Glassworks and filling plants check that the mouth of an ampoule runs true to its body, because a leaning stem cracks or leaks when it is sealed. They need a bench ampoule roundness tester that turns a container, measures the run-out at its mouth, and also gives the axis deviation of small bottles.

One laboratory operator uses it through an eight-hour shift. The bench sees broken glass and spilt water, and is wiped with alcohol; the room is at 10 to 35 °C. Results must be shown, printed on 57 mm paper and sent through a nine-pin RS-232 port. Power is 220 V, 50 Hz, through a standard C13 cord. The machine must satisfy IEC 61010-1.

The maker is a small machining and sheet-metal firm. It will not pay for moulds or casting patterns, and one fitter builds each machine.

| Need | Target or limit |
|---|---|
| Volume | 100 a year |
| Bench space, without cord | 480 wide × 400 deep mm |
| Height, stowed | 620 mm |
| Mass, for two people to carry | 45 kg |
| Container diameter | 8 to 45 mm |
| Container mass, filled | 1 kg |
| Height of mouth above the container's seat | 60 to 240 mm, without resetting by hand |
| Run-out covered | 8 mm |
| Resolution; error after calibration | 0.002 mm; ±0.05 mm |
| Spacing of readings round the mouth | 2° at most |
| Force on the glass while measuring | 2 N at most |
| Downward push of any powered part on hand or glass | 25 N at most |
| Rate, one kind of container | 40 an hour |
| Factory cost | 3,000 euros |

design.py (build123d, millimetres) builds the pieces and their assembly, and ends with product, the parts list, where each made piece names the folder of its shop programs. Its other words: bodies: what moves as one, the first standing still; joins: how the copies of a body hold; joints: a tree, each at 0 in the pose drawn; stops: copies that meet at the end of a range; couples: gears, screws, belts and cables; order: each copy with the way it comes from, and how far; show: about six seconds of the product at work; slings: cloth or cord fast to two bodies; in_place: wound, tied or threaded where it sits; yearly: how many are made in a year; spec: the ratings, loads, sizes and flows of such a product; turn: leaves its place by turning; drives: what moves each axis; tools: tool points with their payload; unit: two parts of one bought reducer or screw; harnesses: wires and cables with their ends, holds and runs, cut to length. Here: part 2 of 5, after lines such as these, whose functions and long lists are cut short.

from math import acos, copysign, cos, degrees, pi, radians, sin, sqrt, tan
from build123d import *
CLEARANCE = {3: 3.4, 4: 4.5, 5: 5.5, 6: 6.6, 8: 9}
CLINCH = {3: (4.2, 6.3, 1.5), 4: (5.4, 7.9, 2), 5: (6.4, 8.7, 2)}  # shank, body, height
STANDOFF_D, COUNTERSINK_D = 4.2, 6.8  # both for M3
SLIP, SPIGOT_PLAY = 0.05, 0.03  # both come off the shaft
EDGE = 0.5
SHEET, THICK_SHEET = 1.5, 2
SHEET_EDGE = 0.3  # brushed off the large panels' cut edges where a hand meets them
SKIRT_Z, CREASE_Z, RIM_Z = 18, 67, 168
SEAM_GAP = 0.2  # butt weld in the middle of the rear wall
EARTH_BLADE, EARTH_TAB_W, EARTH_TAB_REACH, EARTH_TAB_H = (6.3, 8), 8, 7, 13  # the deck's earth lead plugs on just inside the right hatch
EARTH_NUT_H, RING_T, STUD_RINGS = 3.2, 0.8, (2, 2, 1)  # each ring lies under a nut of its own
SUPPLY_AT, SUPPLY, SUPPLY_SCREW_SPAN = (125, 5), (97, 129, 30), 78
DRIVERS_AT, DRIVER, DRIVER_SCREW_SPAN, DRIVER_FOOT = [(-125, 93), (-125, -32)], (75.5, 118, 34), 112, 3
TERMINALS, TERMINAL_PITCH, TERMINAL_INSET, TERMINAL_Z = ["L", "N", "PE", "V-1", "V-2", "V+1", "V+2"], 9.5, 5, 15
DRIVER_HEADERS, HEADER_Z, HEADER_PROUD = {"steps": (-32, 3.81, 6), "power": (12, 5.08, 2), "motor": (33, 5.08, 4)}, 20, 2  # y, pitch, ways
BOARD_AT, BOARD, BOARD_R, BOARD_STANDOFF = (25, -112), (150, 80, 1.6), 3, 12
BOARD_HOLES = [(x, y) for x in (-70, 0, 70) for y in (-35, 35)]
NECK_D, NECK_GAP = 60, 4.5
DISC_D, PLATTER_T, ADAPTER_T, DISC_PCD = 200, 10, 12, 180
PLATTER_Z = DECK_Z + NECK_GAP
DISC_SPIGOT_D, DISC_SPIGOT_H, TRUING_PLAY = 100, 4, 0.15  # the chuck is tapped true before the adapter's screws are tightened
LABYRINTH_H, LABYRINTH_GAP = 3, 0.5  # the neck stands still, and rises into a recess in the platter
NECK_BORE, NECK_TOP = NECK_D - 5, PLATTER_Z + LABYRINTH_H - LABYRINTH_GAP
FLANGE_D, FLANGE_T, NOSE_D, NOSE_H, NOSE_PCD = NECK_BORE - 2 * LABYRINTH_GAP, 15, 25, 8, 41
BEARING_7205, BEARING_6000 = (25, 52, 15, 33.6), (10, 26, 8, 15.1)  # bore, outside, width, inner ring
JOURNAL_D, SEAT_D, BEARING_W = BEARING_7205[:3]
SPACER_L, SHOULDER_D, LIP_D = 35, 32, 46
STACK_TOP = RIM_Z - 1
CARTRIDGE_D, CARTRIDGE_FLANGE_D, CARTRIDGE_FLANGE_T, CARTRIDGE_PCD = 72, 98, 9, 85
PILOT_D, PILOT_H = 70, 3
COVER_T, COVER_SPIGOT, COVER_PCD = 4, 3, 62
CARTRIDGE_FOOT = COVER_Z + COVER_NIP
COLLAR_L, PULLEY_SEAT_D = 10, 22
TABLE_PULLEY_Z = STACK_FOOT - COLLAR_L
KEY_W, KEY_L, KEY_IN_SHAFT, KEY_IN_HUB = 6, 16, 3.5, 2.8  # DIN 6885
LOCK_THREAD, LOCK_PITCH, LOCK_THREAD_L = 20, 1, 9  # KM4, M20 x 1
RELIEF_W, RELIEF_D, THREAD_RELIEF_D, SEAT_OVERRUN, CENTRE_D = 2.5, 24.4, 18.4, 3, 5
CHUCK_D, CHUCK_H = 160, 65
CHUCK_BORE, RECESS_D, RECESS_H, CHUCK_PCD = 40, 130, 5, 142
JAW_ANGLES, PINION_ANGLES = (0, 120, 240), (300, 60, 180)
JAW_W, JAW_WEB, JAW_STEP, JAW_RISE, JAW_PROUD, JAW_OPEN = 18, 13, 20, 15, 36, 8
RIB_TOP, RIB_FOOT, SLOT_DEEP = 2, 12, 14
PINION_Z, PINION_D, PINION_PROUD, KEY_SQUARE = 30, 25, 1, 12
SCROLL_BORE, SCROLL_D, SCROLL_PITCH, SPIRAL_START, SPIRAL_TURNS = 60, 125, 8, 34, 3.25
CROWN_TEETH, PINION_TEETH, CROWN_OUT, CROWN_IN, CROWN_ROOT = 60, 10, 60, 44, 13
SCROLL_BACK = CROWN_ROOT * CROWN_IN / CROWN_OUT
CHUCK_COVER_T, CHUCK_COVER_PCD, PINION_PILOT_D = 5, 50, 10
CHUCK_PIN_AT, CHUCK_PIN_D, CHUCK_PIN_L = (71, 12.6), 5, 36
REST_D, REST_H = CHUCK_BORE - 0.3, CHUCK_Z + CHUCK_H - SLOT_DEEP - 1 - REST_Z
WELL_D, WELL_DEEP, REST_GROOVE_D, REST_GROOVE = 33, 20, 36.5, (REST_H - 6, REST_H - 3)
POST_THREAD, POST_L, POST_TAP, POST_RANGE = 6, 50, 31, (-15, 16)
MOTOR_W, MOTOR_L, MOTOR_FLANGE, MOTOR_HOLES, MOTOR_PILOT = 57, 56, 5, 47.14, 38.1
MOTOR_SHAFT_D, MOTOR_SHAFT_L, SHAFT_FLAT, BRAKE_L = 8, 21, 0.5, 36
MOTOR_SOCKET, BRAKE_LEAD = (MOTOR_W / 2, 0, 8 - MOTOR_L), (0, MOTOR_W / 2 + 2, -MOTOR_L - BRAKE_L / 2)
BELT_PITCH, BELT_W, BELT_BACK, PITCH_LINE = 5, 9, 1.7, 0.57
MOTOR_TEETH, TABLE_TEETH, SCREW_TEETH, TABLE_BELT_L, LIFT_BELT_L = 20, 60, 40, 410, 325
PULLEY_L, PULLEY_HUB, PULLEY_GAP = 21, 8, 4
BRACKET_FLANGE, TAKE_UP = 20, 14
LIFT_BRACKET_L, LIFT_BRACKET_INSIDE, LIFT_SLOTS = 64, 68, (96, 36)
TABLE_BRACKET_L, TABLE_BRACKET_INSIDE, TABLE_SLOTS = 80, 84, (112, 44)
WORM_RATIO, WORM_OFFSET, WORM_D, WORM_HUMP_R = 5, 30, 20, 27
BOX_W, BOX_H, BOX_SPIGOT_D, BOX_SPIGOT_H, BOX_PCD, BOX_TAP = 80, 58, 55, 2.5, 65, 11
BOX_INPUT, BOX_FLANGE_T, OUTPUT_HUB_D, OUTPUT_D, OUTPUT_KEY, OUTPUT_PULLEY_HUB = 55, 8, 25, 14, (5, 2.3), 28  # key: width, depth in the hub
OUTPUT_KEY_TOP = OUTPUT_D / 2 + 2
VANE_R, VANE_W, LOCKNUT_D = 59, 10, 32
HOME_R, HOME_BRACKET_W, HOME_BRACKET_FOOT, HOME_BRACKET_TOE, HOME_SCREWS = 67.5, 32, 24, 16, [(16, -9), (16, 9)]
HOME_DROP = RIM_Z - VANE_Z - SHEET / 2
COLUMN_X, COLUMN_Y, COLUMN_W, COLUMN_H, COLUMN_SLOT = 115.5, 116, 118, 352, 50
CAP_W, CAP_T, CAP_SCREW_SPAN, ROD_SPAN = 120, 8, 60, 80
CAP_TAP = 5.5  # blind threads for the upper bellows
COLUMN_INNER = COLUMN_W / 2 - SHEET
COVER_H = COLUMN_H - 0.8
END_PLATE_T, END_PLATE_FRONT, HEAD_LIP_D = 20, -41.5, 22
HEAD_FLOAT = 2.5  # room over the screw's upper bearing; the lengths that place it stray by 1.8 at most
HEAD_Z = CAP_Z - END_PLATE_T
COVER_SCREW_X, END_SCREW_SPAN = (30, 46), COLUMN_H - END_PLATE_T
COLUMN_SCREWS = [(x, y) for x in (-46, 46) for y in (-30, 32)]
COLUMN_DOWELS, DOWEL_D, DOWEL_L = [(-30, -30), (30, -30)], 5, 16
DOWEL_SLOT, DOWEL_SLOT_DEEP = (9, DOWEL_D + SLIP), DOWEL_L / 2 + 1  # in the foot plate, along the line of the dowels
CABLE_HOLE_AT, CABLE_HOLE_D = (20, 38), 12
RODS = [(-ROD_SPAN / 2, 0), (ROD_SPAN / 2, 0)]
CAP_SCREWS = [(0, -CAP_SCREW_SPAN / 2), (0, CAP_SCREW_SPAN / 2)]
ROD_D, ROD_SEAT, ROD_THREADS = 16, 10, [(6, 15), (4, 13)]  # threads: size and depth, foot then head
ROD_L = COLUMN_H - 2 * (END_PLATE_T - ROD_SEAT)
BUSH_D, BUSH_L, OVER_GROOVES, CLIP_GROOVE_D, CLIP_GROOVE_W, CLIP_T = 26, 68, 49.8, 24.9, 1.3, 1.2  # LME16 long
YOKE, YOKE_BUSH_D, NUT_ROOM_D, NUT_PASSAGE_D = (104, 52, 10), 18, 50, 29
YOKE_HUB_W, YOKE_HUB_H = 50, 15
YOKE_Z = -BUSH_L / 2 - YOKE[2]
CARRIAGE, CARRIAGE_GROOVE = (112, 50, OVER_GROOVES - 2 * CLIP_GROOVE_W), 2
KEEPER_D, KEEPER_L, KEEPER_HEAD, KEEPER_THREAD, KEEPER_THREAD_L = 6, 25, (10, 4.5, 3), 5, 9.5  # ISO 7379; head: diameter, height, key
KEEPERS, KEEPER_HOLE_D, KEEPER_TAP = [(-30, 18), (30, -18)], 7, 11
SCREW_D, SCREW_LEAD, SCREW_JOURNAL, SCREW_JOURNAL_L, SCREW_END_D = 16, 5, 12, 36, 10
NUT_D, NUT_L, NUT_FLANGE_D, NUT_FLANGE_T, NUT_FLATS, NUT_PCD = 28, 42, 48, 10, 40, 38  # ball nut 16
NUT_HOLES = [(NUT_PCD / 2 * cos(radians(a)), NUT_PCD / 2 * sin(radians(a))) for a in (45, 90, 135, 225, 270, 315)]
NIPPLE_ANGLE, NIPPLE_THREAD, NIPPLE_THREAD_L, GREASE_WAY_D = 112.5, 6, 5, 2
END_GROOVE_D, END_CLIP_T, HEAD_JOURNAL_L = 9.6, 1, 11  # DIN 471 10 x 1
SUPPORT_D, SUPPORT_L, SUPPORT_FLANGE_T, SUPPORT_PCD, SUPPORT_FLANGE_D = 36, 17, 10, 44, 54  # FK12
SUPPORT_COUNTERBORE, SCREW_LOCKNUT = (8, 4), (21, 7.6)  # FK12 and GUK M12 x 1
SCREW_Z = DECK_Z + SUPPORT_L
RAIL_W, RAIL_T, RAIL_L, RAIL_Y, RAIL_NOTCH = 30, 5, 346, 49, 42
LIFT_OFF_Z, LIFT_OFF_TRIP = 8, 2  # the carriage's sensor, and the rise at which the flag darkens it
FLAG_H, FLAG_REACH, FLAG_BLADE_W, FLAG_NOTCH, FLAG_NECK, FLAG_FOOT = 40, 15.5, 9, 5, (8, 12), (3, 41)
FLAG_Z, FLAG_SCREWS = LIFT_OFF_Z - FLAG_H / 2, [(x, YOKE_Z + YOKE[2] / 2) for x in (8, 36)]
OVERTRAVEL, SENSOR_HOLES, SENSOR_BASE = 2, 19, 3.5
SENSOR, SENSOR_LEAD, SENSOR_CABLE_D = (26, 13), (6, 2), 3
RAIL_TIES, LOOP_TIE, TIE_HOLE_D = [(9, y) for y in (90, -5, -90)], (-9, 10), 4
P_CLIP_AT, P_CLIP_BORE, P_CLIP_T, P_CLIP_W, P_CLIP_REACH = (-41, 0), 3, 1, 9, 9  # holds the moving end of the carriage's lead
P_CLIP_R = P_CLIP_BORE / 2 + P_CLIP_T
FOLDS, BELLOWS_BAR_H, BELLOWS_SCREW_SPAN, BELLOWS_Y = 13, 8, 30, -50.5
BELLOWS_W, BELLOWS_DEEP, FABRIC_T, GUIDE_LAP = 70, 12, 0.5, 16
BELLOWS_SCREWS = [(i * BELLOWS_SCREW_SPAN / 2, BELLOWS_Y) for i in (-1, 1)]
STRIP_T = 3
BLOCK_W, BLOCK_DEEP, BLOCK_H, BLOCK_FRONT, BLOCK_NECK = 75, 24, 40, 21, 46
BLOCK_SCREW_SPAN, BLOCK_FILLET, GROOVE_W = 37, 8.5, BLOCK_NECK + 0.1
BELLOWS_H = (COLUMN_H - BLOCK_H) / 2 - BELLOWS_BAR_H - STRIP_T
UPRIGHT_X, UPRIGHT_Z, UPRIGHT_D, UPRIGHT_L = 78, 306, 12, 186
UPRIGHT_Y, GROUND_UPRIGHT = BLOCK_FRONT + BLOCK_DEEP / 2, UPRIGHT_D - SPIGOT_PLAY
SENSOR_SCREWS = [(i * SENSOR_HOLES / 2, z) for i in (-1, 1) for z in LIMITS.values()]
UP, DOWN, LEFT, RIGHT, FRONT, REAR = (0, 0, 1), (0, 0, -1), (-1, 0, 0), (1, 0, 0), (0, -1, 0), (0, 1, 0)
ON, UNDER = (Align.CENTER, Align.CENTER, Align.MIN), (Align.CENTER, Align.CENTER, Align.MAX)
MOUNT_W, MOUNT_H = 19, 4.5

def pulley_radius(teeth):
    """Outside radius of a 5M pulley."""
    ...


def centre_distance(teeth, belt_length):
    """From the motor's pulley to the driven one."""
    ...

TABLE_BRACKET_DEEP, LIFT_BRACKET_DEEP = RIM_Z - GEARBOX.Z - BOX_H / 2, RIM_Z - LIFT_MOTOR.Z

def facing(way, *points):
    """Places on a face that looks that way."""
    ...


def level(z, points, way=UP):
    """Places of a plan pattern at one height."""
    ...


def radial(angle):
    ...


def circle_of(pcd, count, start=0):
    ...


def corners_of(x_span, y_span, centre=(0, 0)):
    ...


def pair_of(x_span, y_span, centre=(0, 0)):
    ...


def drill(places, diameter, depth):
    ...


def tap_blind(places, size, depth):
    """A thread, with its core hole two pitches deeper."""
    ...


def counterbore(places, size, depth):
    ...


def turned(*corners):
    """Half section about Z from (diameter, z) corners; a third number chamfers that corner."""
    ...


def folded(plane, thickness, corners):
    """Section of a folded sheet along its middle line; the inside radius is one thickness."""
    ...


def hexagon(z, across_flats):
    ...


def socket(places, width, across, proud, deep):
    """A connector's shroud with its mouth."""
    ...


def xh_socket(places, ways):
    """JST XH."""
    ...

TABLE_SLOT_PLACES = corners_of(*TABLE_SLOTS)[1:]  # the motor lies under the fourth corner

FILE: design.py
def make_power_supply():
    """Enclosed supply; the terminal strip is at the +Y end."""
    width, length, height = SUPPLY
    with BuildPart() as supply:
        Box(*SUPPLY, align=ON)
        with Locations((0, length / 2 - 7, 6)):
            Box(width - 3, 14, height, align=ON, mode=Mode.SUBTRACT)
            Box(68, 14, 14, align=ON)
        with Locations((0, length / 2 - TERMINAL_INSET, TERMINAL_Z)), GridLocations(TERMINAL_PITCH, 0, len(TERMINALS), 1):
            Box(8.3, 2 * TERMINAL_INSET, 5, align=ON, mode=Mode.SUBTRACT)
            Cylinder(2, RING_T, align=ON)
            with Locations((0, 0, RING_T)):
                Cylinder(3.5, 2.5, align=ON)
        with Locations((0, -8, height)), GridLocations(8, 34, 10, 3):
            Box(3, 26, 1, align=UNDER, mode=Mode.SUBTRACT)
        tap_blind(level(0, pair_of(0, SUPPLY_SCREW_SPAN), DOWN), 3, 5)
    return supply.part


def make_stepper_driver():
    """The headers for steps, power and motor look toward +X."""
    width, length, height = DRIVER
    with BuildPart() as driver:
        with BuildSketch():
            Rectangle(width, length)
            with Locations(*pair_of(0, length)):
                SlotCenterToCenter(length - DRIVER_SCREW_SPAN, CLEARANCE[4], rotation=90, mode=Mode.SUBTRACT)
        extrude(amount=DRIVER_FOOT)
        Box(width, length - 16, height, align=ON)
        with Locations((-8, 0, height)), GridLocations(7, 0, 7, 1):
            Box(3, 80, 1.5, align=UNDER, mode=Mode.SUBTRACT)
        for y, pitch, ways in DRIVER_HEADERS.values():
            socket(facing(RIGHT, (width / 2, y, HEADER_Z)), pitch * ways + 2.5, 9, HEADER_PROUD, 8)
    return driver.part


def make_control_board():
    with BuildPart() as board:
        with BuildSketch():
            RectangleRounded(*BOARD[:2], BOARD_R)
        extrude(amount=BOARD[2])
        drill(level(BOARD[2], BOARD_HOLES), 3.2, BOARD[2])
    return board.part


def make_tie_mount():
    with BuildPart() as mount:
        with BuildSketch():
            RectangleRounded(MOUNT_W, MOUNT_W, 1.5)
        extrude(amount=1.5)
        Box(8, 8, MOUNT_H, align=ON)
        with Locations((0, 0, 1.5)):
            Box(4, MOUNT_W, 1.7, align=ON, mode=Mode.SUBTRACT)
    return mount.part


def make_cable_clip():
    """A P-clip; origin under its screw, the eye toward -X."""
    with BuildPart() as clip:
        with BuildSketch(Plane.XZ), Locations((-P_CLIP_REACH, 0)):
            Rectangle(P_CLIP_REACH + P_CLIP_W / 2, 2 * P_CLIP_T, align=Align.MIN)
            with Locations((0, P_CLIP_R)):
                Circle(P_CLIP_R)
                Circle(P_CLIP_BORE / 2, mode=Mode.SUBTRACT)
        extrude(amount=P_CLIP_W / 2, both=True)
        drill([(0, 0, 2 * P_CLIP_T)], CLEARANCE[3], 2 * P_CLIP_T)
    return clip.part


def make_earth_tab():
    """An angled 6.3 blade; origin under its screw."""
    width, length = EARTH_BLADE
    line = [(EARTH_TAB_W / 2, RING_T / 2), (-EARTH_TAB_REACH, RING_T / 2), (-EARTH_TAB_REACH, EARTH_TAB_H - length)]
    with BuildPart() as tab:
        extrude(folded(Plane.XZ, RING_T, line), EARTH_TAB_W / 2, both=True)
        with Locations((-EARTH_TAB_REACH, 0, EARTH_TAB_H)):
            Box(RING_T, width, length, align=UNDER)
        drill([(0, 0, RING_T)], 4.3, RING_T)
    return tab.part


def make_cable_bush():
    shank = CABLE_HOLE_D + 0.4
    with BuildPart() as bush:
        revolve(turned((9, -8), (shank, -8, EDGE), (shank, 0), (15, 0), (15, 2, EDGE), (9, 2, 1)))
    return bush.part


# ---------------------------------------------------------------- Turntable

# Along the spindle, from the shoulder that stands on the upper bearing
SPINDLE_FACE, SPINDLE_STEP = PLATTER_Z + LABYRINTH_H - STACK_TOP, TABLE_PULLEY_Z + 1 - STACK_TOP
SPINDLE_THREAD_Z, KEYWAY_Z = SPINDLE_STEP - PULLEY_L + 1, SPINDLE_STEP - PULLEY_L / 2
SPINDLE_TOP, SPINDLE_END = SPINDLE_FACE + NOSE_H, SPINDLE_THREAD_Z - 1 - LOCK_THREAD_L
THREAD_RELIEF = (SPINDLE_THREAD_Z, SPINDLE_THREAD_Z - 2 * LOCK_PITCH)
WAIST = (-BEARING_W - SEAT_OVERRUN, SEAT_OVERRUN - BEARING_W - SPACER_L)
GROUND_JOURNAL, GROUND_NOSE = JOURNAL_D + 0.01, NOSE_D - 0.01  # k5 for the 7205 bearings, g5 for the platter


def make_spindle():
    """Ground between centres on journals, nose and face; the waist spares the upper bearing a long press."""
    seat, centre = PULLEY_SEAT_D - SPIGOT_PLAY, CENTRE_D / 2 / tan(radians(30))
    back = SPINDLE_FACE - FLANGE_T
    with BuildPart() as spindle:
        revolve(turned((0, SPINDLE_TOP - centre), (CENTRE_D, SPINDLE_TOP), (GROUND_NOSE, SPINDLE_TOP, 1), (GROUND_NOSE, SPINDLE_FACE),
                       (FLANGE_D, SPINDLE_FACE, 0.3), (FLANGE_D, back, EDGE), (SHOULDER_D, back), (SHOULDER_D, 0, 0.3), (GROUND_JOURNAL, 0),
                       (GROUND_JOURNAL, SPINDLE_STEP, 1), (seat, SPINDLE_STEP), (seat, SPINDLE_THREAD_Z, EDGE), (LOCK_THREAD, SPINDLE_THREAD_Z),
                       (LOCK_THREAD, SPINDLE_END, 0.8), (CENTRE_D, SPINDLE_END), (0, SPINDLE_END + centre)))
        for floor, (top, bottom) in ((RELIEF_D, (SPINDLE_FACE + RELIEF_W, SPINDLE_FACE)), (RELIEF_D, (0, -RELIEF_W)), (RELIEF_D, WAIST),
                                     (THREAD_RELIEF_D, THREAD_RELIEF)):
            revolve(turned((floor, top), (SHOULDER_D, top), (SHOULDER_D, bottom), (floor, bottom)), mode=Mode.SUBTRACT)
        with BuildSketch(Plane.YZ.offset(PULLEY_SEAT_D / 2)), Locations((0, KEYWAY_Z)):
            SlotOverall(KEY_L, KEY_W, rotation=90)
        extrude(amount=-KEY_IN_SHAFT, mode=Mode.SUBTRACT)
        tap_blind(level(SPINDLE_FACE, circle_of(NOSE_PCD, 4, 45)), 6, 11)
    return spindle.part


def make_bearing_housing():
    """Origin at the flange's face; both 7205 seats are one bore. The neck stands 7 over the deck and keeps spills out."""
    foot, lip, top, pilot = CARTRIDGE_FOOT - RIM_Z, STACK_TOP - RIM_Z, NECK_TOP - RIM_Z, PILOT_D - SPIGOT_PLAY
    with BuildPart() as housing:
        revolve(turned((LIP_D, PILOT_H), (NECK_BORE, PILOT_H), (NECK_BORE, top, 0.3), (NECK_D, top, EDGE), (NECK_D, PILOT_H),
                       (pilot, PILOT_H, EDGE), (pilot, 0), (CARTRIDGE_FLANGE_D, 0, EDGE),
                       (CARTRIDGE_FLANGE_D, -CARTRIDGE_FLANGE_T, EDGE), (CARTRIDGE_D, -CARTRIDGE_FLANGE_T), (CARTRIDGE_D, foot, EDGE),
                       (SEAT_D, foot, EDGE), (SEAT_D, lip), (LIP_D, lip)))
        drill(circle_of(CARTRIDGE_PCD, 6), CLEARANCE[5], CARTRIDGE_FLANGE_T)
        tap_blind(level(foot, circle_of(COVER_PCD, 4, 45), DOWN), 4, 10)
    return housing.part


def make_bearing_cover():
    spigot = SEAT_D - 0.1
    with BuildPart() as cover:
        revolve(turned((LIP_D, COVER_SPIGOT), (spigot, COVER_SPIGOT, EDGE), (spigot, 0), (CARTRIDGE_D, 0), (CARTRIDGE_D, -COVER_T, EDGE),
                       (SHOULDER_D + 1, -COVER_T), (SHOULDER_D + 1, 0), (LIP_D, 0)))
        drill(circle_of(COVER_PCD, 4, 45), CLEARANCE[4], COVER_T)
    return cover.part


def ring(bore, outside, length):
    with BuildPart() as piece:
        with BuildSketch():
            Circle(outside / 2)
            Circle(bore / 2, mode=Mode.SUBTRACT)
        extrude(amount=length)
    return piece.part


def spacer(bore, outside, length):
    with BuildPart() as piece:
        revolve(turned((bore, 0, 0.3), (outside, 0, 0.3), (outside, length, 0.3), (bore, length, 0.3)))
    return piece.part


def make_inner_spacer():
    """Ground to one length with the outer spacer, so that the locknut gives the back-to-back pair the preload that is ground into its rings."""
    return spacer(JOURNAL_D + 0.1, SHOULDER_D, SPACER_L)


def make_outer_spacer():
    return spacer(LIP_D, SEAT_D - 0.1, SPACER_L)


def make_retaining_collar():
    return spacer(JOURNAL_D + 0.1, SHOULDER_D, COLLAR_L)


def make_platter():
    spigot, top, recess = DISC_SPIGOT_D - TRUING_PLAY, PLATTER_T + DISC_SPIGOT_H, NECK_D + 2 * LABYRINTH_GAP
    with BuildPart() as platter:
        revolve(turned((NOSE_D, LABYRINTH_H, EDGE), (recess, LABYRINTH_H), (recess, 0, 0.3), (DISC_D, 0, 0.3), (DISC_D, PLATTER_T, 0.3),
                       (spigot, PLATTER_T), (spigot, top, EDGE), (NOSE_D, top)))
        counterbore(level(top, circle_of(NOSE_PCD, 4, 45)), 6, top)
        drill(level(PLATTER_T, circle_of(DISC_PCD, 6)), 5, PLATTER_T)
    return platter.part


def make_chuck_adapter():
    """Back plate for a plain chuck 160."""
    spigot, top = RECESS_D - SPIGOT_PLAY, ADAPTER_T + RECESS_H - 1
    with BuildPart() as adapter:
        revolve(turned((DISC_SPIGOT_D, 0, EDGE), (DISC_D, 0, 0.3), (DISC_D, ADAPTER_T, 0.3), (spigot, ADAPTER_T), (spigot, top, EDGE), (DISC_SPIGOT_D, top)))
        counterbore(level(ADAPTER_T, circle_of(DISC_PCD, 6)), 5, ADAPTER_T)
        counterbore(level(0, circle_of(CHUCK_PCD, 3), DOWN), 8, ADAPTER_T)
    return adapter.part


def make_sample_rest():
    """Stands on the platter and catches shards and spills; with the jaws wide open it is drawn out by its post."""
    low, high = REST_GROOVE
    with BuildPart() as rest:
        revolve(turned((0, 0), (REST_D, 0, 1), (REST_D, low), (REST_GROOVE_D, low), (REST_GROOVE_D, high), (REST_D, high), (REST_D, REST_H, EDGE),
                       (WELL_D, REST_H, 2), (WELL_D, REST_H - WELL_DEEP), (0, REST_H - WELL_DEEP)))
        tap_blind([(0, 0, REST_H - WELL_DEEP)], POST_THREAD, POST_TAP)
    return rest.part


def make_sample_post():
    """The sample stands on it; it is screwed down under the jaws for one that is thinner than itself."""
    with BuildPart() as post:
        revolve(turned((0, -POST_L), (POST_THREAD, -POST_L, EDGE), (POST_THREAD, 0), (0, 0)))
        Box(POST_THREAD, 1, 2, align=UNDER, mode=Mode.SUBTRACT)
    return post.part


def make_spindle_key():
    with BuildPart() as key:
        with BuildSketch(Plane.YZ):
            SlotOverall(KEY_L, KEY_W, rotation=90)
        extrude(amount=KEY_W)
    return key.part


def make_home_vane():
    """Clamped under the locknut; it marks the angle from which the chuck's own error is taken off."""
    with BuildPart() as vane:
        with BuildSketch() as outline:
            Circle(LOCKNUT_D / 2)
            Rectangle(VANE_R, VANE_W, align=(Align.MIN, Align.CENTER))
            fillet(outline.vertices().filter_by_position(Axis.X, 1, VANE_R), SHEET)
            Circle(LOCK_THREAD / 2 + 0.15, mode=Mode.SUBTRACT)
        extrude(amount=SHEET)
    return vane.part


def home_bracket_line():
    middle = THICK_SHEET / 2
    return [(HOME_BRACKET_FOOT, -middle), (middle, -middle), (middle, -HOME_DROP - HOME_BRACKET_TOE)]


def make_home_bracket():
    """Hangs under the deck and carries the home sensor."""
    with BuildPart() as bracket:
        extrude(folded(Plane.XZ, THICK_SHEET, home_bracket_line()), HOME_BRACKET_W / 2, both=True)
        drill(HOME_SCREWS, CLEARANCE[4], THICK_SHEET)
        drill(facing(LEFT, *[(0, y, z) for y, z in pair_of(0, SENSOR_HOLES, (0, -HOME_DROP))]), CLINCH[3][0], THICK_SHEET)
    return bracket.part


def slotted_nut(thread, outside, height):
    with BuildPart() as nut:
        revolve(turned((thread, 0), (outside, 0, 1.5), (outside, height, EDGE), (thread, height)))
        with PolarLocations(outside / 2, 4):
            Box(4, 4, height, align=ON, mode=Mode.SUBTRACT)
    return nut.part


# ---------------------------------------------------------------- Chuck


def make_chuck_body():
    roof, hub_foot, room = CHUCK_H - RIB_FOOT, RECESS_H + CHUCK_COVER_T, SCROLL_D + 1
    with BuildPart() as body:
        revolve(turned((CHUCK_BORE, CHUCK_H), (CHUCK_D, CHUCK_H, 0.3), (CHUCK_D, 0, 0.3), (RECESS_D, 0), (RECESS_D, RECESS_H), (room, RECESS_H),
                       (room, roof), (SCROLL_BORE, roof), (SCROLL_BORE, hub_foot), (CHUCK_BORE, hub_foot)))
        for angle in JAW_ANGLES:
            with BuildSketch(Plane((0, 0, 0), radial(angle + 90), radial(angle))):
                with Locations((0, CHUCK_H - SLOT_DEEP / 2)):
                    Rectangle(JAW_WEB + 0.1, SLOT_DEEP)
                with Locations((0, CHUCK_H - RIB_TOP / 2), (0, CHUCK_H - (RIB_FOOT + SLOT_DEEP) / 2)):
                    Rectangle(JAW_W + 0.4, RIB_TOP)
            extrude(amount=CHUCK_D, mode=Mode.SUBTRACT)
        with PolarLocations(0, 3, PINION_ANGLES[0]):
            drill(facing(RIGHT, (CHUCK_D / 2, 0, PINION_Z)), PINION_D, CHUCK_D / 2 - CROWN_IN)
            drill(facing(RIGHT, (SCROLL_BORE / 2, 0, PINION_Z)), PINION_PILOT_D, 8)
            drill(level(0, [CHUCK_PIN_AT], DOWN), CHUCK_PIN_D, CHUCK_PIN_L + 1)
        tap_blind(level(0, circle_of(CHUCK_PCD, 3), DOWN), 8, 16)
        tap_blind(level(hub_foot, circle_of(CHUCK_COVER_PCD, 3), DOWN), 5, 10)
    return body.part


def make_chuck_scroll():
    """Spiral above, bevel teeth below; origin where the pinions' axes meet."""
    face = CHUCK_H - SLOT_DEEP - PINION_Z - 0.2
    ridge = SCROLL_PITCH / 2 - 0.1
    angles = range(0, int(360 * SPIRAL_TURNS) + 1, 10)
    flanks = [[Vector(SPIRAL_START + side * ridge / 2 + SCROLL_PITCH * a / 360, 0).rotate(Axis.Z, a) for a in angles] for side in (-1, 1)]
    with BuildPart() as tooth:
        for radius in (CROWN_IN, CROWN_OUT):
            with BuildSketch(Plane.YZ.offset(radius)):
                Polygon(*[Vector(p) * radius / CROWN_OUT for p in ((-0.9, 8.8), (0.9, 8.8), (2.6, 13.5), (-2.6, 13.5))], align=None)
        loft(ruled=True)
    with BuildPart() as scroll:
        revolve(turned((SCROLL_BORE + SLIP, SCROLL_BACK), (2 * CROWN_IN - 2, SCROLL_BACK), (2 * CROWN_OUT - 1, CROWN_ROOT), (SCROLL_D, CROWN_ROOT),
                       (SCROLL_D, face), (SCROLL_BORE + SLIP, face)))
        with PolarLocations(0, CROWN_TEETH, 180 / CROWN_TEETH):
            add(tooth.part)
        with BuildSketch(Plane.XY.offset(face)):
            with BuildLine():
                for flank in flanks:
                    for k in range(0, len(flank) - 1, 3):
                        ThreePointArc(flank[k], flank[k + 1], flank[k + 3])
                Line(flanks[0][0], flanks[1][0])
                Line(flanks[0][-1], flanks[1][-1])
            make_face()
        extrude(amount=SLOT_DEEP - RIB_FOOT + 0.15, dir=UP)
    return scroll.part


def make_chuck_pinion():
    """Along Z from the chuck's axis, with the key's square at the outer end."""
    end, head, pilot = CHUCK_D / 2 + PINION_PROUD, PINION_D - SLIP, PINION_PILOT_D - SLIP
    groove = (CHUCK_PIN_AT[0] - CHUCK_PIN_D / 2 - SLIP, CHUCK_PIN_AT[0] + CHUCK_PIN_D / 2 + SLIP)
    flank = [(1.4, 7.5), (1.7, 9.2), (1.4, 10.9), (0.5, 12.3)]
    with BuildPart() as tooth:
        for radius in (CROWN_IN, CROWN_OUT):
            root, base, middle, tip = [Vector(p) * radius / CROWN_OUT for p in flank]
            with BuildSketch(Plane.XY.offset(radius)):
                with BuildLine():
                    Line(root, base)
                    ThreePointArc(base, middle, tip)
                    mirror(about=Plane.YZ)
                    Line(root, (-root.X, root.Y))
                    Line(tip, (-tip.X, tip.Y))
                make_face()
        loft(ruled=True)
    with BuildPart() as pinion:
        revolve(turned((0, 23), (pilot, 23, EDGE), (pilot, CROWN_IN), (16 * CROWN_IN / CROWN_OUT, CROWN_IN), (16, CROWN_OUT), (16, CROWN_OUT + 2),
                       (head, CROWN_OUT + 2), (head, groove[0]), (20, groove[0]), (20, groove[1]), (head, groove[1]), (head, end, EDGE), (0, end)))
        with PolarLocations(0, PINION_TEETH):
            add(tooth.part)
        with Locations((0, 0, end)):
            Box(KEY_SQUARE, KEY_SQUARE, KEY_SQUARE, align=UNDER, mode=Mode.SUBTRACT)
    return pinion.part


def make_chuck_jaw(angle):
    """Origin in the middle of the chuck's face; the teeth lie a third of a pitch further out on each jaw."""
    nose = JAW_OPEN / 2
    heel = nose + 3 * JAW_STEP
    first_tooth = SPIRAL_START + SCROLL_PITCH * (angle / 360 - 2.5)
    lean, half_tooth = SCROLL_PITCH / (2 * pi), SCROLL_PITCH / 4 - 0.03
    convex_r, concave_r = 30, 70
    with BuildPart() as jaw:
        with BuildSketch(Plane.XZ):
            for k in range(3):
                with Locations((nose + k * JAW_STEP, -RIB_FOOT)):
                    Rectangle(JAW_STEP, RIB_FOOT + JAW_PROUD - k * JAW_RISE, align=Align.MIN)
        extrude(amount=JAW_W / 2, both=True)
        for side in (-1, 1):
            split(bisect_by=Plane((nose, side * 1.5, 0), z_dir=(cos(radians(30)), -side * sin(radians(30)), 0)))
        with Locations(*level(SLIP - RIB_TOP, pair_of(0, JAW_W))):
            Box(2 * heel, JAW_W - JAW_WEB, RIB_FOOT, align=UNDER, mode=Mode.SUBTRACT)
        with BuildSketch(Plane.XZ), Locations((nose, JAW_PROUD / 2)), GridLocations(0, 4, 1, 8):
            RegularPolygon(1.2, 4)
        extrude(amount=JAW_W, both=True, mode=Mode.SUBTRACT)
        # Teeth for the scroll, whose ends run under the body's ribs
        with BuildSketch(mode=Mode.PRIVATE) as tooth:
            Rectangle(SCROLL_PITCH, JAW_W)
            with Locations((half_tooth - convex_r, lean)):
                Circle(convex_r, mode=Mode.INTERSECT)
            with Locations((-half_tooth - concave_r, lean)):
                Circle(concave_r, mode=Mode.SUBTRACT)
        with BuildSketch(Plane.XY.offset(-RIB_FOOT)), Locations(*[(first_tooth + k * SCROLL_PITCH, 0) for k in range(6)]):
            add(tooth.sketch)
        extrude(amount=RIB_FOOT - SLOT_DEEP + SLIP)
    return jaw.part


def make_chuck_cover():
    """Closes the back; its sleeve keeps the scroll up."""
    top = PINION_Z + SCROLL_BACK - RECESS_H - SLIP
    with BuildPart() as cover:
        revolve(turned((CHUCK_BORE, 0), (SCROLL_D + 0.8, 0), (SCROLL_D + 0.8, CHUCK_COVER_T), (76, CHUCK_COVER_T), (76, top),
                       (SCROLL_BORE + 0.2, top), (SCROLL_BORE + 0.2, CHUCK_COVER_T), (CHUCK_BORE, CHUCK_COVER_T)))
        with Locations((0, 0, top)), PolarLocations(SCROLL_BORE / 2, 3, PINION_ANGLES[0]):
            Box(20, PINION_PILOT_D + 2, 16, align=UNDER, mode=Mode.SUBTRACT)
        drill(level(CHUCK_COVER_T, circle_of(CHUCK_COVER_PCD, 3)), CLEARANCE[5], CHUCK_COVER_T)
    return cover.part

# ---------------------------------------------------------------- Motors and belts


def make_motor_case(brake=False):
    """NEMA 23; origin in the middle of the mounting face, the socket looks toward +X."""
    with BuildPart() as case:
        with BuildSketch():
            RectangleRounded(MOTOR_W, MOTOR_W, 4)
        extrude(amount=-MOTOR_L)
        with BuildSketch(Plane.XY.offset(-MOTOR_FLANGE)), Locations(*corners_of(MOTOR_W, MOTOR_W)):
            RectangleRounded(20, 20, 4.5)
        extrude(amount=-MOTOR_L, mode=Mode.SUBTRACT)
        Cylinder(MOTOR_PILOT / 2, 1.6, align=ON)
        xh_socket(facing(RIGHT, MOTOR_SOCKET), 6)
        if brake:
            with Locations((0, 0, -MOTOR_L)):
                Cylinder(MOTOR_W / 2 - 1, BRAKE_L, align=UNDER)
            with Locations(*facing(REAR, BRAKE_LEAD)):
                Cylinder(3.5, 5, align=UNDER)
        drill(corners_of(MOTOR_HOLES, MOTOR_HOLES), 5, MOTOR_FLANGE)
        drill([(0, 0, 1.6)], MOTOR_SHAFT_D + SLIP, MOTOR_L - 2)
        drill([(0, 0, -11.9)], 30.4, 32.2)
    return case.part


def make_motor_shaft():
    with BuildPart() as shaft:
        revolve(turned((0, MOTOR_SHAFT_L), (MOTOR_SHAFT_D, MOTOR_SHAFT_L, EDGE), (MOTOR_SHAFT_D, -12), (30, -12), (30, -44),
                       (MOTOR_SHAFT_D, -44), (MOTOR_SHAFT_D, -52), (0, -52)))
        with Locations((MOTOR_SHAFT_D - SHAFT_FLAT, 0, PULLEY_GAP)):
            Box(MOTOR_SHAFT_D, MOTOR_SHAFT_D, MOTOR_SHAFT_L, align=ON, mode=Mode.SUBTRACT)
    return shaft.part


BOX_FACE = facing(LEFT, (-BOX_INPUT, -WORM_OFFSET, 0))[0]
WHEEL_D, WHEEL_W, WORM_L = 2 * WORM_OFFSET - WORM_D - 0.2, 16, BOX_INPUT + WORM_OFFSET


def make_gearbox_case():
    """Worm box 030 with a NEMA 23 input toward -X; origin in the middle of the output, which runs along Z."""
    over_spigots = BOX_H + 2 * BOX_SPIGOT_H
    with BuildPart() as case:
        with BuildSketch():
            RectangleRounded(BOX_W, BOX_W, 5)
        extrude(amount=BOX_H / 2, both=True)
        Cylinder(BOX_SPIGOT_D / 2, over_spigots)
        with Locations((0, -WORM_OFFSET)):
            Cylinder(WORM_HUMP_R, BOX_W, rotation=(0, 90, 0))
        with BuildSketch(Plane(BOX_FACE)):
            RectangleRounded(MOTOR_W, MOTOR_W, 4)
        extrude(amount=-BOX_FLANGE_T)
        with Locations(BOX_FACE):
            Cylinder(MOTOR_HOLES / 2, BOX_INPUT - BOX_W / 2, align=UNDER)
            drill([(0, 0)], MOTOR_PILOT + SLIP, 2.2)
            drill([(0, 0)], WORM_D + SLIP, WORM_L + SLIP)
            drill(corners_of(MOTOR_HOLES, MOTOR_HOLES), 4, BOX_FLANGE_T)
        Cylinder((OUTPUT_HUB_D + SLIP) / 2, over_spigots, mode=Mode.SUBTRACT)
        Cylinder(WHEEL_D / 2 + 1, WHEEL_W + 2 * SLIP, mode=Mode.SUBTRACT)
        tap_blind(level(BOX_H / 2, circle_of(BOX_PCD, 4)), 6, BOX_TAP)
    return case.part


def make_gearbox_worm():
    """Origin on the motor's face; the hollow end takes the shaft by its flat."""
    with BuildPart() as worm:
        # Worm and wheel are plain
        revolve(turned((0, PULLEY_GAP), (WORM_D, PULLEY_GAP, EDGE), (WORM_D, WORM_L, EDGE), (0, WORM_L)))
        with BuildSketch():
            Circle(MOTOR_SHAFT_D / 2)
            with Locations((MOTOR_SHAFT_D - SHAFT_FLAT, 0)):
                Rectangle(MOTOR_SHAFT_D, MOTOR_SHAFT_D, mode=Mode.SUBTRACT)
        extrude(amount=MOTOR_SHAFT_L, mode=Mode.SUBTRACT)
    return worm.part


def make_gearbox_output():
    """The wheel with its single output shaft and key."""
    hub, seat = BOX_H / 2 + BOX_SPIGOT_H, -BOX_H / 2 - PULLEY_GAP
    with BuildPart() as output:
        revolve(turned((0, hub), (OUTPUT_HUB_D, hub), (OUTPUT_HUB_D, WHEEL_W / 2), (WHEEL_D, WHEEL_W / 2), (WHEEL_D, -WHEEL_W / 2),
                       (OUTPUT_HUB_D, -WHEEL_W / 2), (OUTPUT_HUB_D, seat), (OUTPUT_D, seat), (OUTPUT_D, seat - PULLEY_L, EDGE), (0, seat - PULLEY_L)))
        with BuildSketch(Plane.YZ), Locations((0, seat - 1 - KEY_L / 2)):
            SlotOverall(KEY_L, OUTPUT_KEY[0], rotation=90)
        extrude(amount=OUTPUT_KEY_TOP)
    return output.part


def bracket_line(inside, depth):
    half, top, floor = (inside + THICK_SHEET) / 2, -THICK_SHEET / 2, THICK_SHEET / 2 - depth
    edge = inside / 2 + THICK_SHEET + BRACKET_FLANGE
    return [(-edge, top), (-half, top), (-half, floor), (half, floor), (half, top), (edge, top)]


def motor_bracket(length, inside, depth, spigot, holes, hole_d, slots):
    """A hat section under the deck; the slots let the belt over the pulleys' flanges, and tension it."""
    with BuildPart() as bracket:
        extrude(folded(Plane.XZ, THICK_SHEET, bracket_line(inside, depth)), length / 2, both=True)
        with BuildSketch():
            Circle(spigot / 2 + 0.1)
            with Locations(*holes):
                Circle(hole_d / 2)
            with Locations(*slots):
                SlotCenterToCenter(TAKE_UP, CLEARANCE[4], rotation=90)
        extrude(amount=-depth, mode=Mode.SUBTRACT)
    return bracket.part


def make_table_motor_bracket():
    """With a mount for a worm box 030."""
    return motor_bracket(TABLE_BRACKET_L, TABLE_BRACKET_INSIDE, TABLE_BRACKET_DEEP, BOX_SPIGOT_D, circle_of(BOX_PCD, 4), CLEARANCE[6], TABLE_SLOT_PLACES)


def make_lift_motor_bracket():
    """With a NEMA 23 mount."""
    return motor_bracket(LIFT_BRACKET_L, LIFT_BRACKET_INSIDE, LIFT_BRACKET_DEEP, MOTOR_PILOT, corners_of(MOTOR_HOLES, MOTOR_HOLES), CLINCH[4][0], corners_of(*LIFT_SLOTS))


def make_pulley(teeth, bore, hub, keyway=None, set_screw=True):
    """Flanged 5M pulley standing on its hub; keyway (width, depth) and M4 set screw lie toward +X."""
    radius = pulley_radius(teeth)
    with BuildPart() as pulley:
        with BuildSketch(Plane.XY.offset(PULLEY_HUB)):
            Circle(radius)
            with PolarLocations(radius - 0.5, teeth, 180 / teeth):
                Circle(1.6, mode=Mode.SUBTRACT)
        extrude(amount=PULLEY_L - PULLEY_HUB)
        with Locations((0, 0, PULLEY_HUB), (0, 0, PULLEY_L - 1)):
            Cylinder(radius + 2.5, 1, align=ON)
        Cylinder(hub / 2, PULLEY_HUB, align=ON)
        drill([(0, 0, PULLEY_L)], bore, PULLEY_L)
        if keyway:
            Box(bore / 2 + keyway[1], keyway[0], PULLEY_L, align=(Align.MIN, Align.CENTER, Align.MIN), mode=Mode.SUBTRACT)
        if set_screw:
            drill(facing(RIGHT, (hub / 2, 0, PULLEY_HUB / 2)), 4, hub / 2)
    return pulley.part


def make_belt(teeth, length):
    """Round the driven pulley at the origin and the motor's on +X."""
    distance, large, small = centre_distance(teeth, length), pulley_radius(teeth), pulley_radius(MOTOR_TEETH)
    normal = Vector(1, 0).rotate(Axis.Z, degrees(acos((large - small) / distance)))
    start, end = normal * large, Vector(distance, 0) + normal * small
    with BuildPart() as belt:
        with BuildSketch():
            for back, mode in ((BELT_BACK, Mode.ADD), (0, Mode.SUBTRACT)):
                a, b = start + normal * back, end + normal * back
                with BuildLine():
                    Line(b, a)
                    ThreePointArc(a, (-large - back, 0), (a.X, -a.Y))
                    Line((a.X, -a.Y), (b.X, -b.Y))
                    ThreePointArc((b.X, -b.Y), (distance + small + back, 0), b)
                make_face(mode=mode)
            # Teeth on the two free spans only
            spots = [start + (end - start).normalized() * s for s in range(15, int((end - start).length) - 9, BELT_PITCH)]
            with Locations(*[(p.X, side * p.Y) for p in spots for side in (-1, 1)]):
                Circle(1.5)
        extrude(amount=BELT_W / 2, both=True)
    return belt.part


# ---------------------------------------------------------------- Column


def end_plate():
    """Blank of the foot and head plates: notch for the switch rail, threads for rail and covers."""
    with BuildPart() as plate:
        with BuildSketch() as outline:
            with Locations((0, END_PLATE_FRONT)):
                Rectangle(2 * COLUMN_INNER - 0.6, COLUMN_INNER - END_PLATE_FRONT, align=(Align.CENTER, Align.MIN))
            fillet(outline.vertices(), 3)
            with Locations((0, COLUMN_INNER)):
                RectangleRounded(RAIL_NOTCH, 2 * (COLUMN_INNER - RAIL_Y), 5.5, mode=Mode.SUBTRACT)
        extrude(amount=END_PLATE_T)
        tap_blind(level(END_PLATE_T / 2, [(side * x, COLUMN_INNER) for x in COVER_SCREW_X for side in (-1, 1)] + [(0, RAIL_Y)], REAR), 4, 9)
    return plate.part


def make_foot_plate():
    """One dowel places it, in a reamed hole; the other sets its angle, in a slot that takes up the scatter of their distance."""
    with BuildPart() as plate:
        add(end_plate())
        with Locations((0, 0, END_PLATE_T)):
            drill([(0, 0)], SUPPORT_D, END_PLATE_T)  # FK12 mount
            drill([(0, 0)], NUT_ROOM_D, END_PLATE_T - SUPPORT_L)  # clears the ball nut's screws
            drill(RODS, ROD_D, ROD_SEAT)
            drill([CABLE_HOLE_AT], CABLE_HOLE_D, END_PLATE_T)
            drill(COLUMN_DOWELS[:1], DOWEL_D, END_PLATE_T)
            counterbore(COLUMN_SCREWS, 6, END_PLATE_T)
        with BuildSketch(), Locations(COLUMN_DOWELS[1]):
            SlotOverall(*DOWEL_SLOT)
        extrude(amount=DOWEL_SLOT_DEEP, mode=Mode.SUBTRACT)
        counterbore(level(0, RODS, DOWN), 6, END_PLATE_T)
        tap_blind(level(0, circle_of(SUPPORT_PCD, 4, 45), DOWN), 4, 12)
    return plate.part


def make_head_plate():
    with BuildPart() as plate:
        add(end_plate())
        drill(facing(DOWN, (0, 0, 0)), BEARING_6000[1], BEARING_6000[2] + HEAD_FLOAT)  # the 6000 bearing floats
        drill(facing(DOWN, (0, 0, 0)), HEAD_LIP_D, END_PLATE_T)
        drill(level(0, RODS, DOWN), ROD_D, ROD_SEAT)
        drill(level(0, RODS, DOWN), CLEARANCE[4], END_PLATE_T)
        tap_blind(level(END_PLATE_T, CAP_SCREWS), 4, 10)
    return plate.part


def make_column_cap():
    with BuildPart() as cap:
        with BuildSketch():
            RectangleRounded(CAP_W, CAP_W, 1)
        extrude(amount=CAP_T)
        counterbore(level(CAP_T, RODS + CAP_SCREWS), 4, CAP_T)
        tap_blind(level(0, BELLOWS_SCREWS, DOWN), 3, CAP_TAP)
    return cap.part


def make_guide_rod():
    with BuildPart() as rod:
        revolve(turned((0, 0), (ROD_D, 0, EDGE), (ROD_D, ROD_L, EDGE), (0, ROD_L)))
        tap_blind(facing(DOWN, (0, 0, 0)), *ROD_THREADS[0])
        tap_blind([(0, 0, ROD_L)], *ROD_THREADS[1])
    return rod.part


LIFT_OFF_SCREWS = pair_of(SENSOR_HOLES, 0, (0, LIFT_OFF_Z))


def make_carriage():
    width, depth, height = CARRIAGE
    with BuildPart() as carriage:
        with BuildSketch():
            RectangleRounded(width, depth, 10)
        extrude(amount=height / 2, both=True)
        with Locations((0, -depth / 2)):
            Box(GROOVE_W, 2 * CARRIAGE_GROOVE, height, mode=Mode.SUBTRACT)
        drill(level(height / 2, RODS), BUSH_D, height)
        drill([(0, 0, height / 2)], NUT_PASSAGE_D, height)
        drill(level(0, pair_of(BLOCK_SCREW_SPAN, 0, (0, depth / 2)), REAR), CLEARANCE[5], depth)
        tap_blind(level(-height / 2, KEEPERS, DOWN), KEEPER_THREAD, KEEPER_TAP)
        tap_blind(facing(REAR, *[(x, depth / 2, z) for x, z in [*LIFT_OFF_SCREWS, P_CLIP_AT]]), 3, 7.5)
    return carriage.part


def make_nut_yoke():
    """Carries the ball nut, and the rods keep it from turning. The carriage stands on it, captive on two keepers, and comes down with no more than its own weight."""
    width, depth, height = YOKE
    with BuildPart() as yoke:
        with BuildSketch():
            RectangleRounded(width, depth, 10)
        extrude(amount=height)
        Box(YOKE_HUB_W, depth, YOKE_HUB_H, align=ON)
        with Locations((0, 0, YOKE_HUB_H)):
            drill([(0, 0)], NUT_D, YOKE_HUB_H)  # housing for a ball nut 16
            drill(NUT_HOLES, 5, YOKE_HUB_H)
            drill(RODS, YOKE_BUSH_D, YOKE_HUB_H)
            drill(KEEPERS, KEEPER_HOLE_D, YOKE_HUB_H)
        tap_blind(facing(REAR, *[(x, depth / 2, z - YOKE_Z) for x, z in FLAG_SCREWS]), 3, 7.5)
    return yoke.part


def make_keeper_screw():
    """Origin on the shoulder, which is tight against the carriage; the yoke has its lost motion along the shank."""
    head, height, key = KEEPER_HEAD
    with BuildPart() as screw:
        revolve(turned((0, -KEEPER_THREAD_L), (KEEPER_THREAD, -KEEPER_THREAD_L, EDGE), (KEEPER_THREAD, 0), (KEEPER_D, 0), (KEEPER_D, KEEPER_L),
                       (head, KEEPER_L), (head, KEEPER_L + height, EDGE), (0, KEEPER_L + height)))
        extrude(hexagon(KEEPER_L + height, key), -0.55 * height, mode=Mode.SUBTRACT)
    return screw.part


def make_gauge_block():
    """Reaches out of the column's slot and holds the upright; origin on the ball screw's axis."""
    front, tail = BLOCK_FRONT - COLUMN_Y, CARRIAGE_GROOVE - CARRIAGE[1] / 2
    bore_x, bore_y = UPRIGHT_X - COLUMN_X, UPRIGHT_Y - COLUMN_Y
    with BuildPart() as block:
        with BuildSketch() as outline:
            with Locations((BLOCK_NECK / 2, front)):
                Rectangle(BLOCK_W, BLOCK_DEEP, align=(Align.MAX, Align.MIN))
                Rectangle(BLOCK_NECK, tail - front, align=(Align.MAX, Align.MIN))
            fillet(outline.vertices().sort_by_distance((-BLOCK_NECK / 2, front + BLOCK_DEEP, 0))[0], BLOCK_FILLET)
        extrude(amount=BLOCK_H / 2, both=True)
        drill([(bore_x, bore_y, BLOCK_H / 2)], UPRIGHT_D, BLOCK_H)
        # Threads for the upright's set screw, the carriage and both bellows
        drill(facing(REAR, (bore_x, front + BLOCK_DEEP, 0)), 6, BLOCK_DEEP / 2)
        tap_blind(level(0, pair_of(BLOCK_SCREW_SPAN, 0, (0, tail)), REAR), 5, 14)
        tap_blind(level(BLOCK_H / 2, BELLOWS_SCREWS) + level(-BLOCK_H / 2, BELLOWS_SCREWS, DOWN), 3, 7)
    return block.part


def make_linear_bush():
    with BuildPart() as bush:
        revolve(turned((ROD_D + SLIP, -BUSH_L / 2), (BUSH_D, -BUSH_L / 2, EDGE), (BUSH_D, BUSH_L / 2, EDGE), (ROD_D + SLIP, BUSH_L / 2)))
        with Locations((0, 0, OVER_GROOVES / 2 - CLIP_GROOVE_W), (0, 0, -OVER_GROOVES / 2)):
            add(ring(CLIP_GROOVE_D, BUSH_D + 1, CLIP_GROOVE_W), mode=Mode.SUBTRACT)
    return bush.part


def make_circlip(groove, thickness, width, lug):
    """DIN 471, as it sits in its groove."""
    with BuildPart() as clip:
        with BuildSketch():
            Circle(groove / 2 + width)
            with Locations(*pair_of(1.4 * lug, 0, (0, groove / 2 + 0.4 * lug))):
                Circle(lug / 2)
                Circle(lug / 5, mode=Mode.SUBTRACT)
            Circle(groove / 2, mode=Mode.SUBTRACT)
            Rectangle(lug / 2, groove, align=(Align.CENTER, Align.MIN), mode=Mode.SUBTRACT)
        extrude(amount=thickness)
    return clip.part


def make_ball_screw():
    """16 x 5, ends machined for an FK12 support and a 6000 bearing; origin at the lower shoulder."""
    top, end = HEAD_Z - SCREW_Z, -SCREW_JOURNAL_L - PULLEY_L
    with BuildPart() as screw:
        # The rolled ball track is plain, at its outside diameter
        revolve(turned((0, top + HEAD_JOURNAL_L), (SCREW_END_D, top + HEAD_JOURNAL_L, EDGE), (SCREW_END_D, top), (SCREW_D, top, 1), (SCREW_D, 0),
                       (SCREW_JOURNAL, 0), (SCREW_JOURNAL, -SCREW_JOURNAL_L), (SCREW_END_D, -SCREW_JOURNAL_L), (SCREW_END_D, end, EDGE), (0, end)))
        with Locations((0, 0, top + BEARING_6000[2])):
            add(ring(END_GROOVE_D, SCREW_D, END_CLIP_T + 0.1), mode=Mode.SUBTRACT)
        with Locations((SCREW_END_D - SHAFT_FLAT, 0, end)):
            Box(SCREW_END_D, SCREW_END_D, 15, align=ON, mode=Mode.SUBTRACT)
    return screw.part


NIPPLE = Plane(Vector(radial(NIPPLE_ANGLE)) * NUT_FLANGE_D / 2 - (0, 0, NUT_FLANGE_T / 2), UP, radial(NIPPLE_ANGLE)).location


def make_ball_nut():
    with BuildPart() as nut:
        with BuildSketch():
            Circle(NUT_FLANGE_D / 2)
            Rectangle(NUT_FLATS, NUT_FLANGE_D, mode=Mode.INTERSECT)
        extrude(amount=-NUT_FLANGE_T)
        Cylinder((NUT_D - SPIGOT_PLAY) / 2, NUT_L - NUT_FLANGE_T, align=ON)
        drill([(0, 0, NUT_L - NUT_FLANGE_T)], SCREW_D + 0.1, NUT_L)
        drill(NUT_HOLES, CLEARANCE[5], NUT_FLANGE_T)
        drill([NIPPLE], NIPPLE_THREAD, NIPPLE_THREAD_L + 1)
        drill([NIPPLE], GREASE_WAY_D, NUT_FLANGE_D / 2)
    return nut.part


def make_grease_nipple():
    """DIN 3405 A; with the left cover off, a needle nozzle reaches its funnel past the switch rail."""
    with BuildPart() as nipple:
        revolve(turned((0, -NIPPLE_THREAD_L), (NIPPLE_THREAD, -NIPPLE_THREAD_L, EDGE), (NIPPLE_THREAD, 0), (0, 0)))
        extrude(hexagon(0, 7), 3)
        with Locations((0, 0, 3)):
            CounterSinkHole(GREASE_WAY_D / 2, 2.5, counter_sink_angle=120)
    return nipple.part


def make_screw_support():
    """FK12: housing with the outer rings of an angular-contact pair."""
    with BuildPart() as support:
        with BuildSketch():
            Circle(SUPPORT_FLANGE_D / 2)
            Rectangle(SUPPORT_PCD, SUPPORT_PCD, mode=Mode.INTERSECT)
        extrude(amount=-SUPPORT_FLANGE_T)
        Cylinder((SUPPORT_D - SPIGOT_PLAY) / 2, SUPPORT_L, align=ON)
        drill([(0, 0, SUPPORT_L)], 17.1, SUPPORT_L + SUPPORT_FLANGE_T)
        drill([(0, 0, 11.55)], 20.1, 16.1)
        drill(circle_of(SUPPORT_PCD, 4, 45), CLEARANCE[4], SUPPORT_FLANGE_T)
        drill(level(-SUPPORT_FLANGE_T, circle_of(SUPPORT_PCD, 4, 45), DOWN), *SUPPORT_COUNTERBORE)
    return support.part


def make_support_rings():
    """The pair's inner rings between their two collars."""
    foot = -SUPPORT_FLANGE_T - 0.5
    with BuildPart() as rings:
        revolve(turned((SCREW_JOURNAL, foot), (17, foot), (17, -4.5), (20, -4.5), (20, 11.5), (17, 11.5), (17, SUPPORT_L), (SCREW_JOURNAL, SUPPORT_L)))
    return rings.part


def make_switch_rail():
    with BuildPart() as rail:
        Box(RAIL_W, RAIL_L, RAIL_T, align=UNDER)
        drill(pair_of(0, END_SCREW_SPAN), CLEARANCE[4], RAIL_T)
        drill(SENSOR_SCREWS, 3, RAIL_T)
        drill([*RAIL_TIES, LOOP_TIE], TIE_HOLE_D, RAIL_T)
    return rail.part


def make_slot_sensor():
    with BuildPart() as sensor:
        with BuildSketch():
            RectangleRounded(*SENSOR, 2)
        extrude(amount=SENSOR_BASE)
        Box(13, 6.5, 15.5, align=ON)
        with Locations((0, 0, 6.5)):
            Box(5, 6.5, 9, align=ON, mode=Mode.SUBTRACT)
        drill(level(SENSOR_BASE, pair_of(SENSOR_HOLES, 0)), CLEARANCE[3], SENSOR_BASE)
    return sensor.part


def flag_line():
    return [(FLAG_NECK[0], SHEET / 2), (0, SHEET / 2), (0, FLAG_REACH)]


def make_switch_flag():
    """Rises from the yoke behind the carriage. The blade's ends trip the limit sensors; the carriage's sensor sees through its notch while the carriage is seated."""
    (neck_w, neck_h), (heel, toe) = FLAG_NECK, FLAG_FOOT
    with BuildPart() as flag:
        extrude(folded(Plane.XY.offset(FLAG_Z), SHEET, flag_line()), neck_h, dir=UP)
        with BuildSketch(Plane.XZ) as web:
            Polygon((heel, YOKE_Z), (toe, YOKE_Z), (toe, YOKE_Z + YOKE[2]), (neck_w, FLAG_Z + neck_h), (heel, FLAG_Z + neck_h), align=None)
            fillet(web.vertices().filter_by_position(Axis.Y, YOKE_Z, FLAG_Z), SHEET)
        extrude(amount=SHEET, dir=REAR)
        with BuildSketch(Plane.YZ), Locations((FLAG_REACH, LIFT_OFF_Z)):
            Rectangle(FLAG_BLADE_W, FLAG_H, align=(Align.MAX, Align.CENTER))
            RectangleRounded(2 * FLAG_NOTCH, 2 * LIFT_OFF_TRIP, EDGE, mode=Mode.SUBTRACT)
        extrude(amount=SHEET / 2, both=True)
        drill(facing(REAR, *[(x, SHEET, z) for x, z in FLAG_SCREWS]), CLEARANCE[3], SHEET)
    return flag.part


def cover_line():
    middle = (COLUMN_W - SHEET) / 2
    return [(COLUMN_SLOT / 2, -middle), (middle, -middle), (middle, middle), (SEAM_GAP, middle)]


def make_column_cover():
    """One half of the column's skin."""
    with BuildPart() as cover:
        extrude(folded(Plane.XY, SHEET, cover_line()), COVER_H / 2, both=True)
        lips = cover.faces().filter_by(Axis.X).sort_by(Axis.X)[:2]
        ends = cover.faces().filter_by(Axis.Z)
        chamfer((lips + ends).edges().filter_by(lambda edge: edge.length > 1.5 * SHEET), SHEET_EDGE)
        # The halves meet and are screwed on at the rear
        drill(facing(REAR, *[(x, COLUMN_W / 2, side * END_SCREW_SPAN / 2) for x in COVER_SCREW_X for side in (-1, 1)]), CLEARANCE[4], SHEET)
    return cover.part


def guide_line():
    web, front, back = BELLOWS_W / 2 + 1 + SHEET / 2, SHEET / 2, BELLOWS_DEEP + 2 + SHEET / 2
    return [(web + GUIDE_LAP, front), (web, front), (web, back), (COLUMN_SLOT / 2, back)]


def make_bellows_guide():
    """A Z section behind the cover's lip, in which the bellows' edge runs."""
    with BuildPart() as guide:
        extrude(folded(Plane.XY, SHEET, guide_line()), COVER_H / 2, both=True)
    return guide.part


def bellows_line():
    edge, crease = BELLOWS_DEEP / 2, BELLOWS_DEEP / 2 + 1
    low, high = FABRIC_T / 2, BELLOWS_H - FABRIC_T / 2
    pleats = [(crease * (-1) ** k, low + (high - low) * k / (2 * FOLDS)) for k in range(2 * FOLDS + 1)]
    return [(-edge, low), *pleats, (-edge, high)]


def make_bellows():
    """Heat-pleated coated fabric, with a flap at each end."""
    with BuildPart() as bellows:
        extrude(folded(Plane.YZ, FABRIC_T, bellows_line()), BELLOWS_W / 2, both=True)
    return bellows.part


def make_bellows_bar():
    with BuildPart() as bar:
        Box(BELLOWS_W, BELLOWS_DEEP, BELLOWS_BAR_H, align=ON)
        counterbore(level(0, pair_of(BELLOWS_SCREW_SPAN, 0), DOWN), 3, BELLOWS_BAR_H)
    return bar.part


def make_bellows_strip():
    with BuildPart() as strip:
        Box(BELLOWS_W, BELLOWS_DEEP, STRIP_T, align=ON)
        with Locations(*level(STRIP_T, pair_of(BELLOWS_SCREW_SPAN, 0))):
            CounterSinkHole(CLEARANCE[3] / 2, COUNTERSINK_D / 2, STRIP_T, 90)
    return strip.part
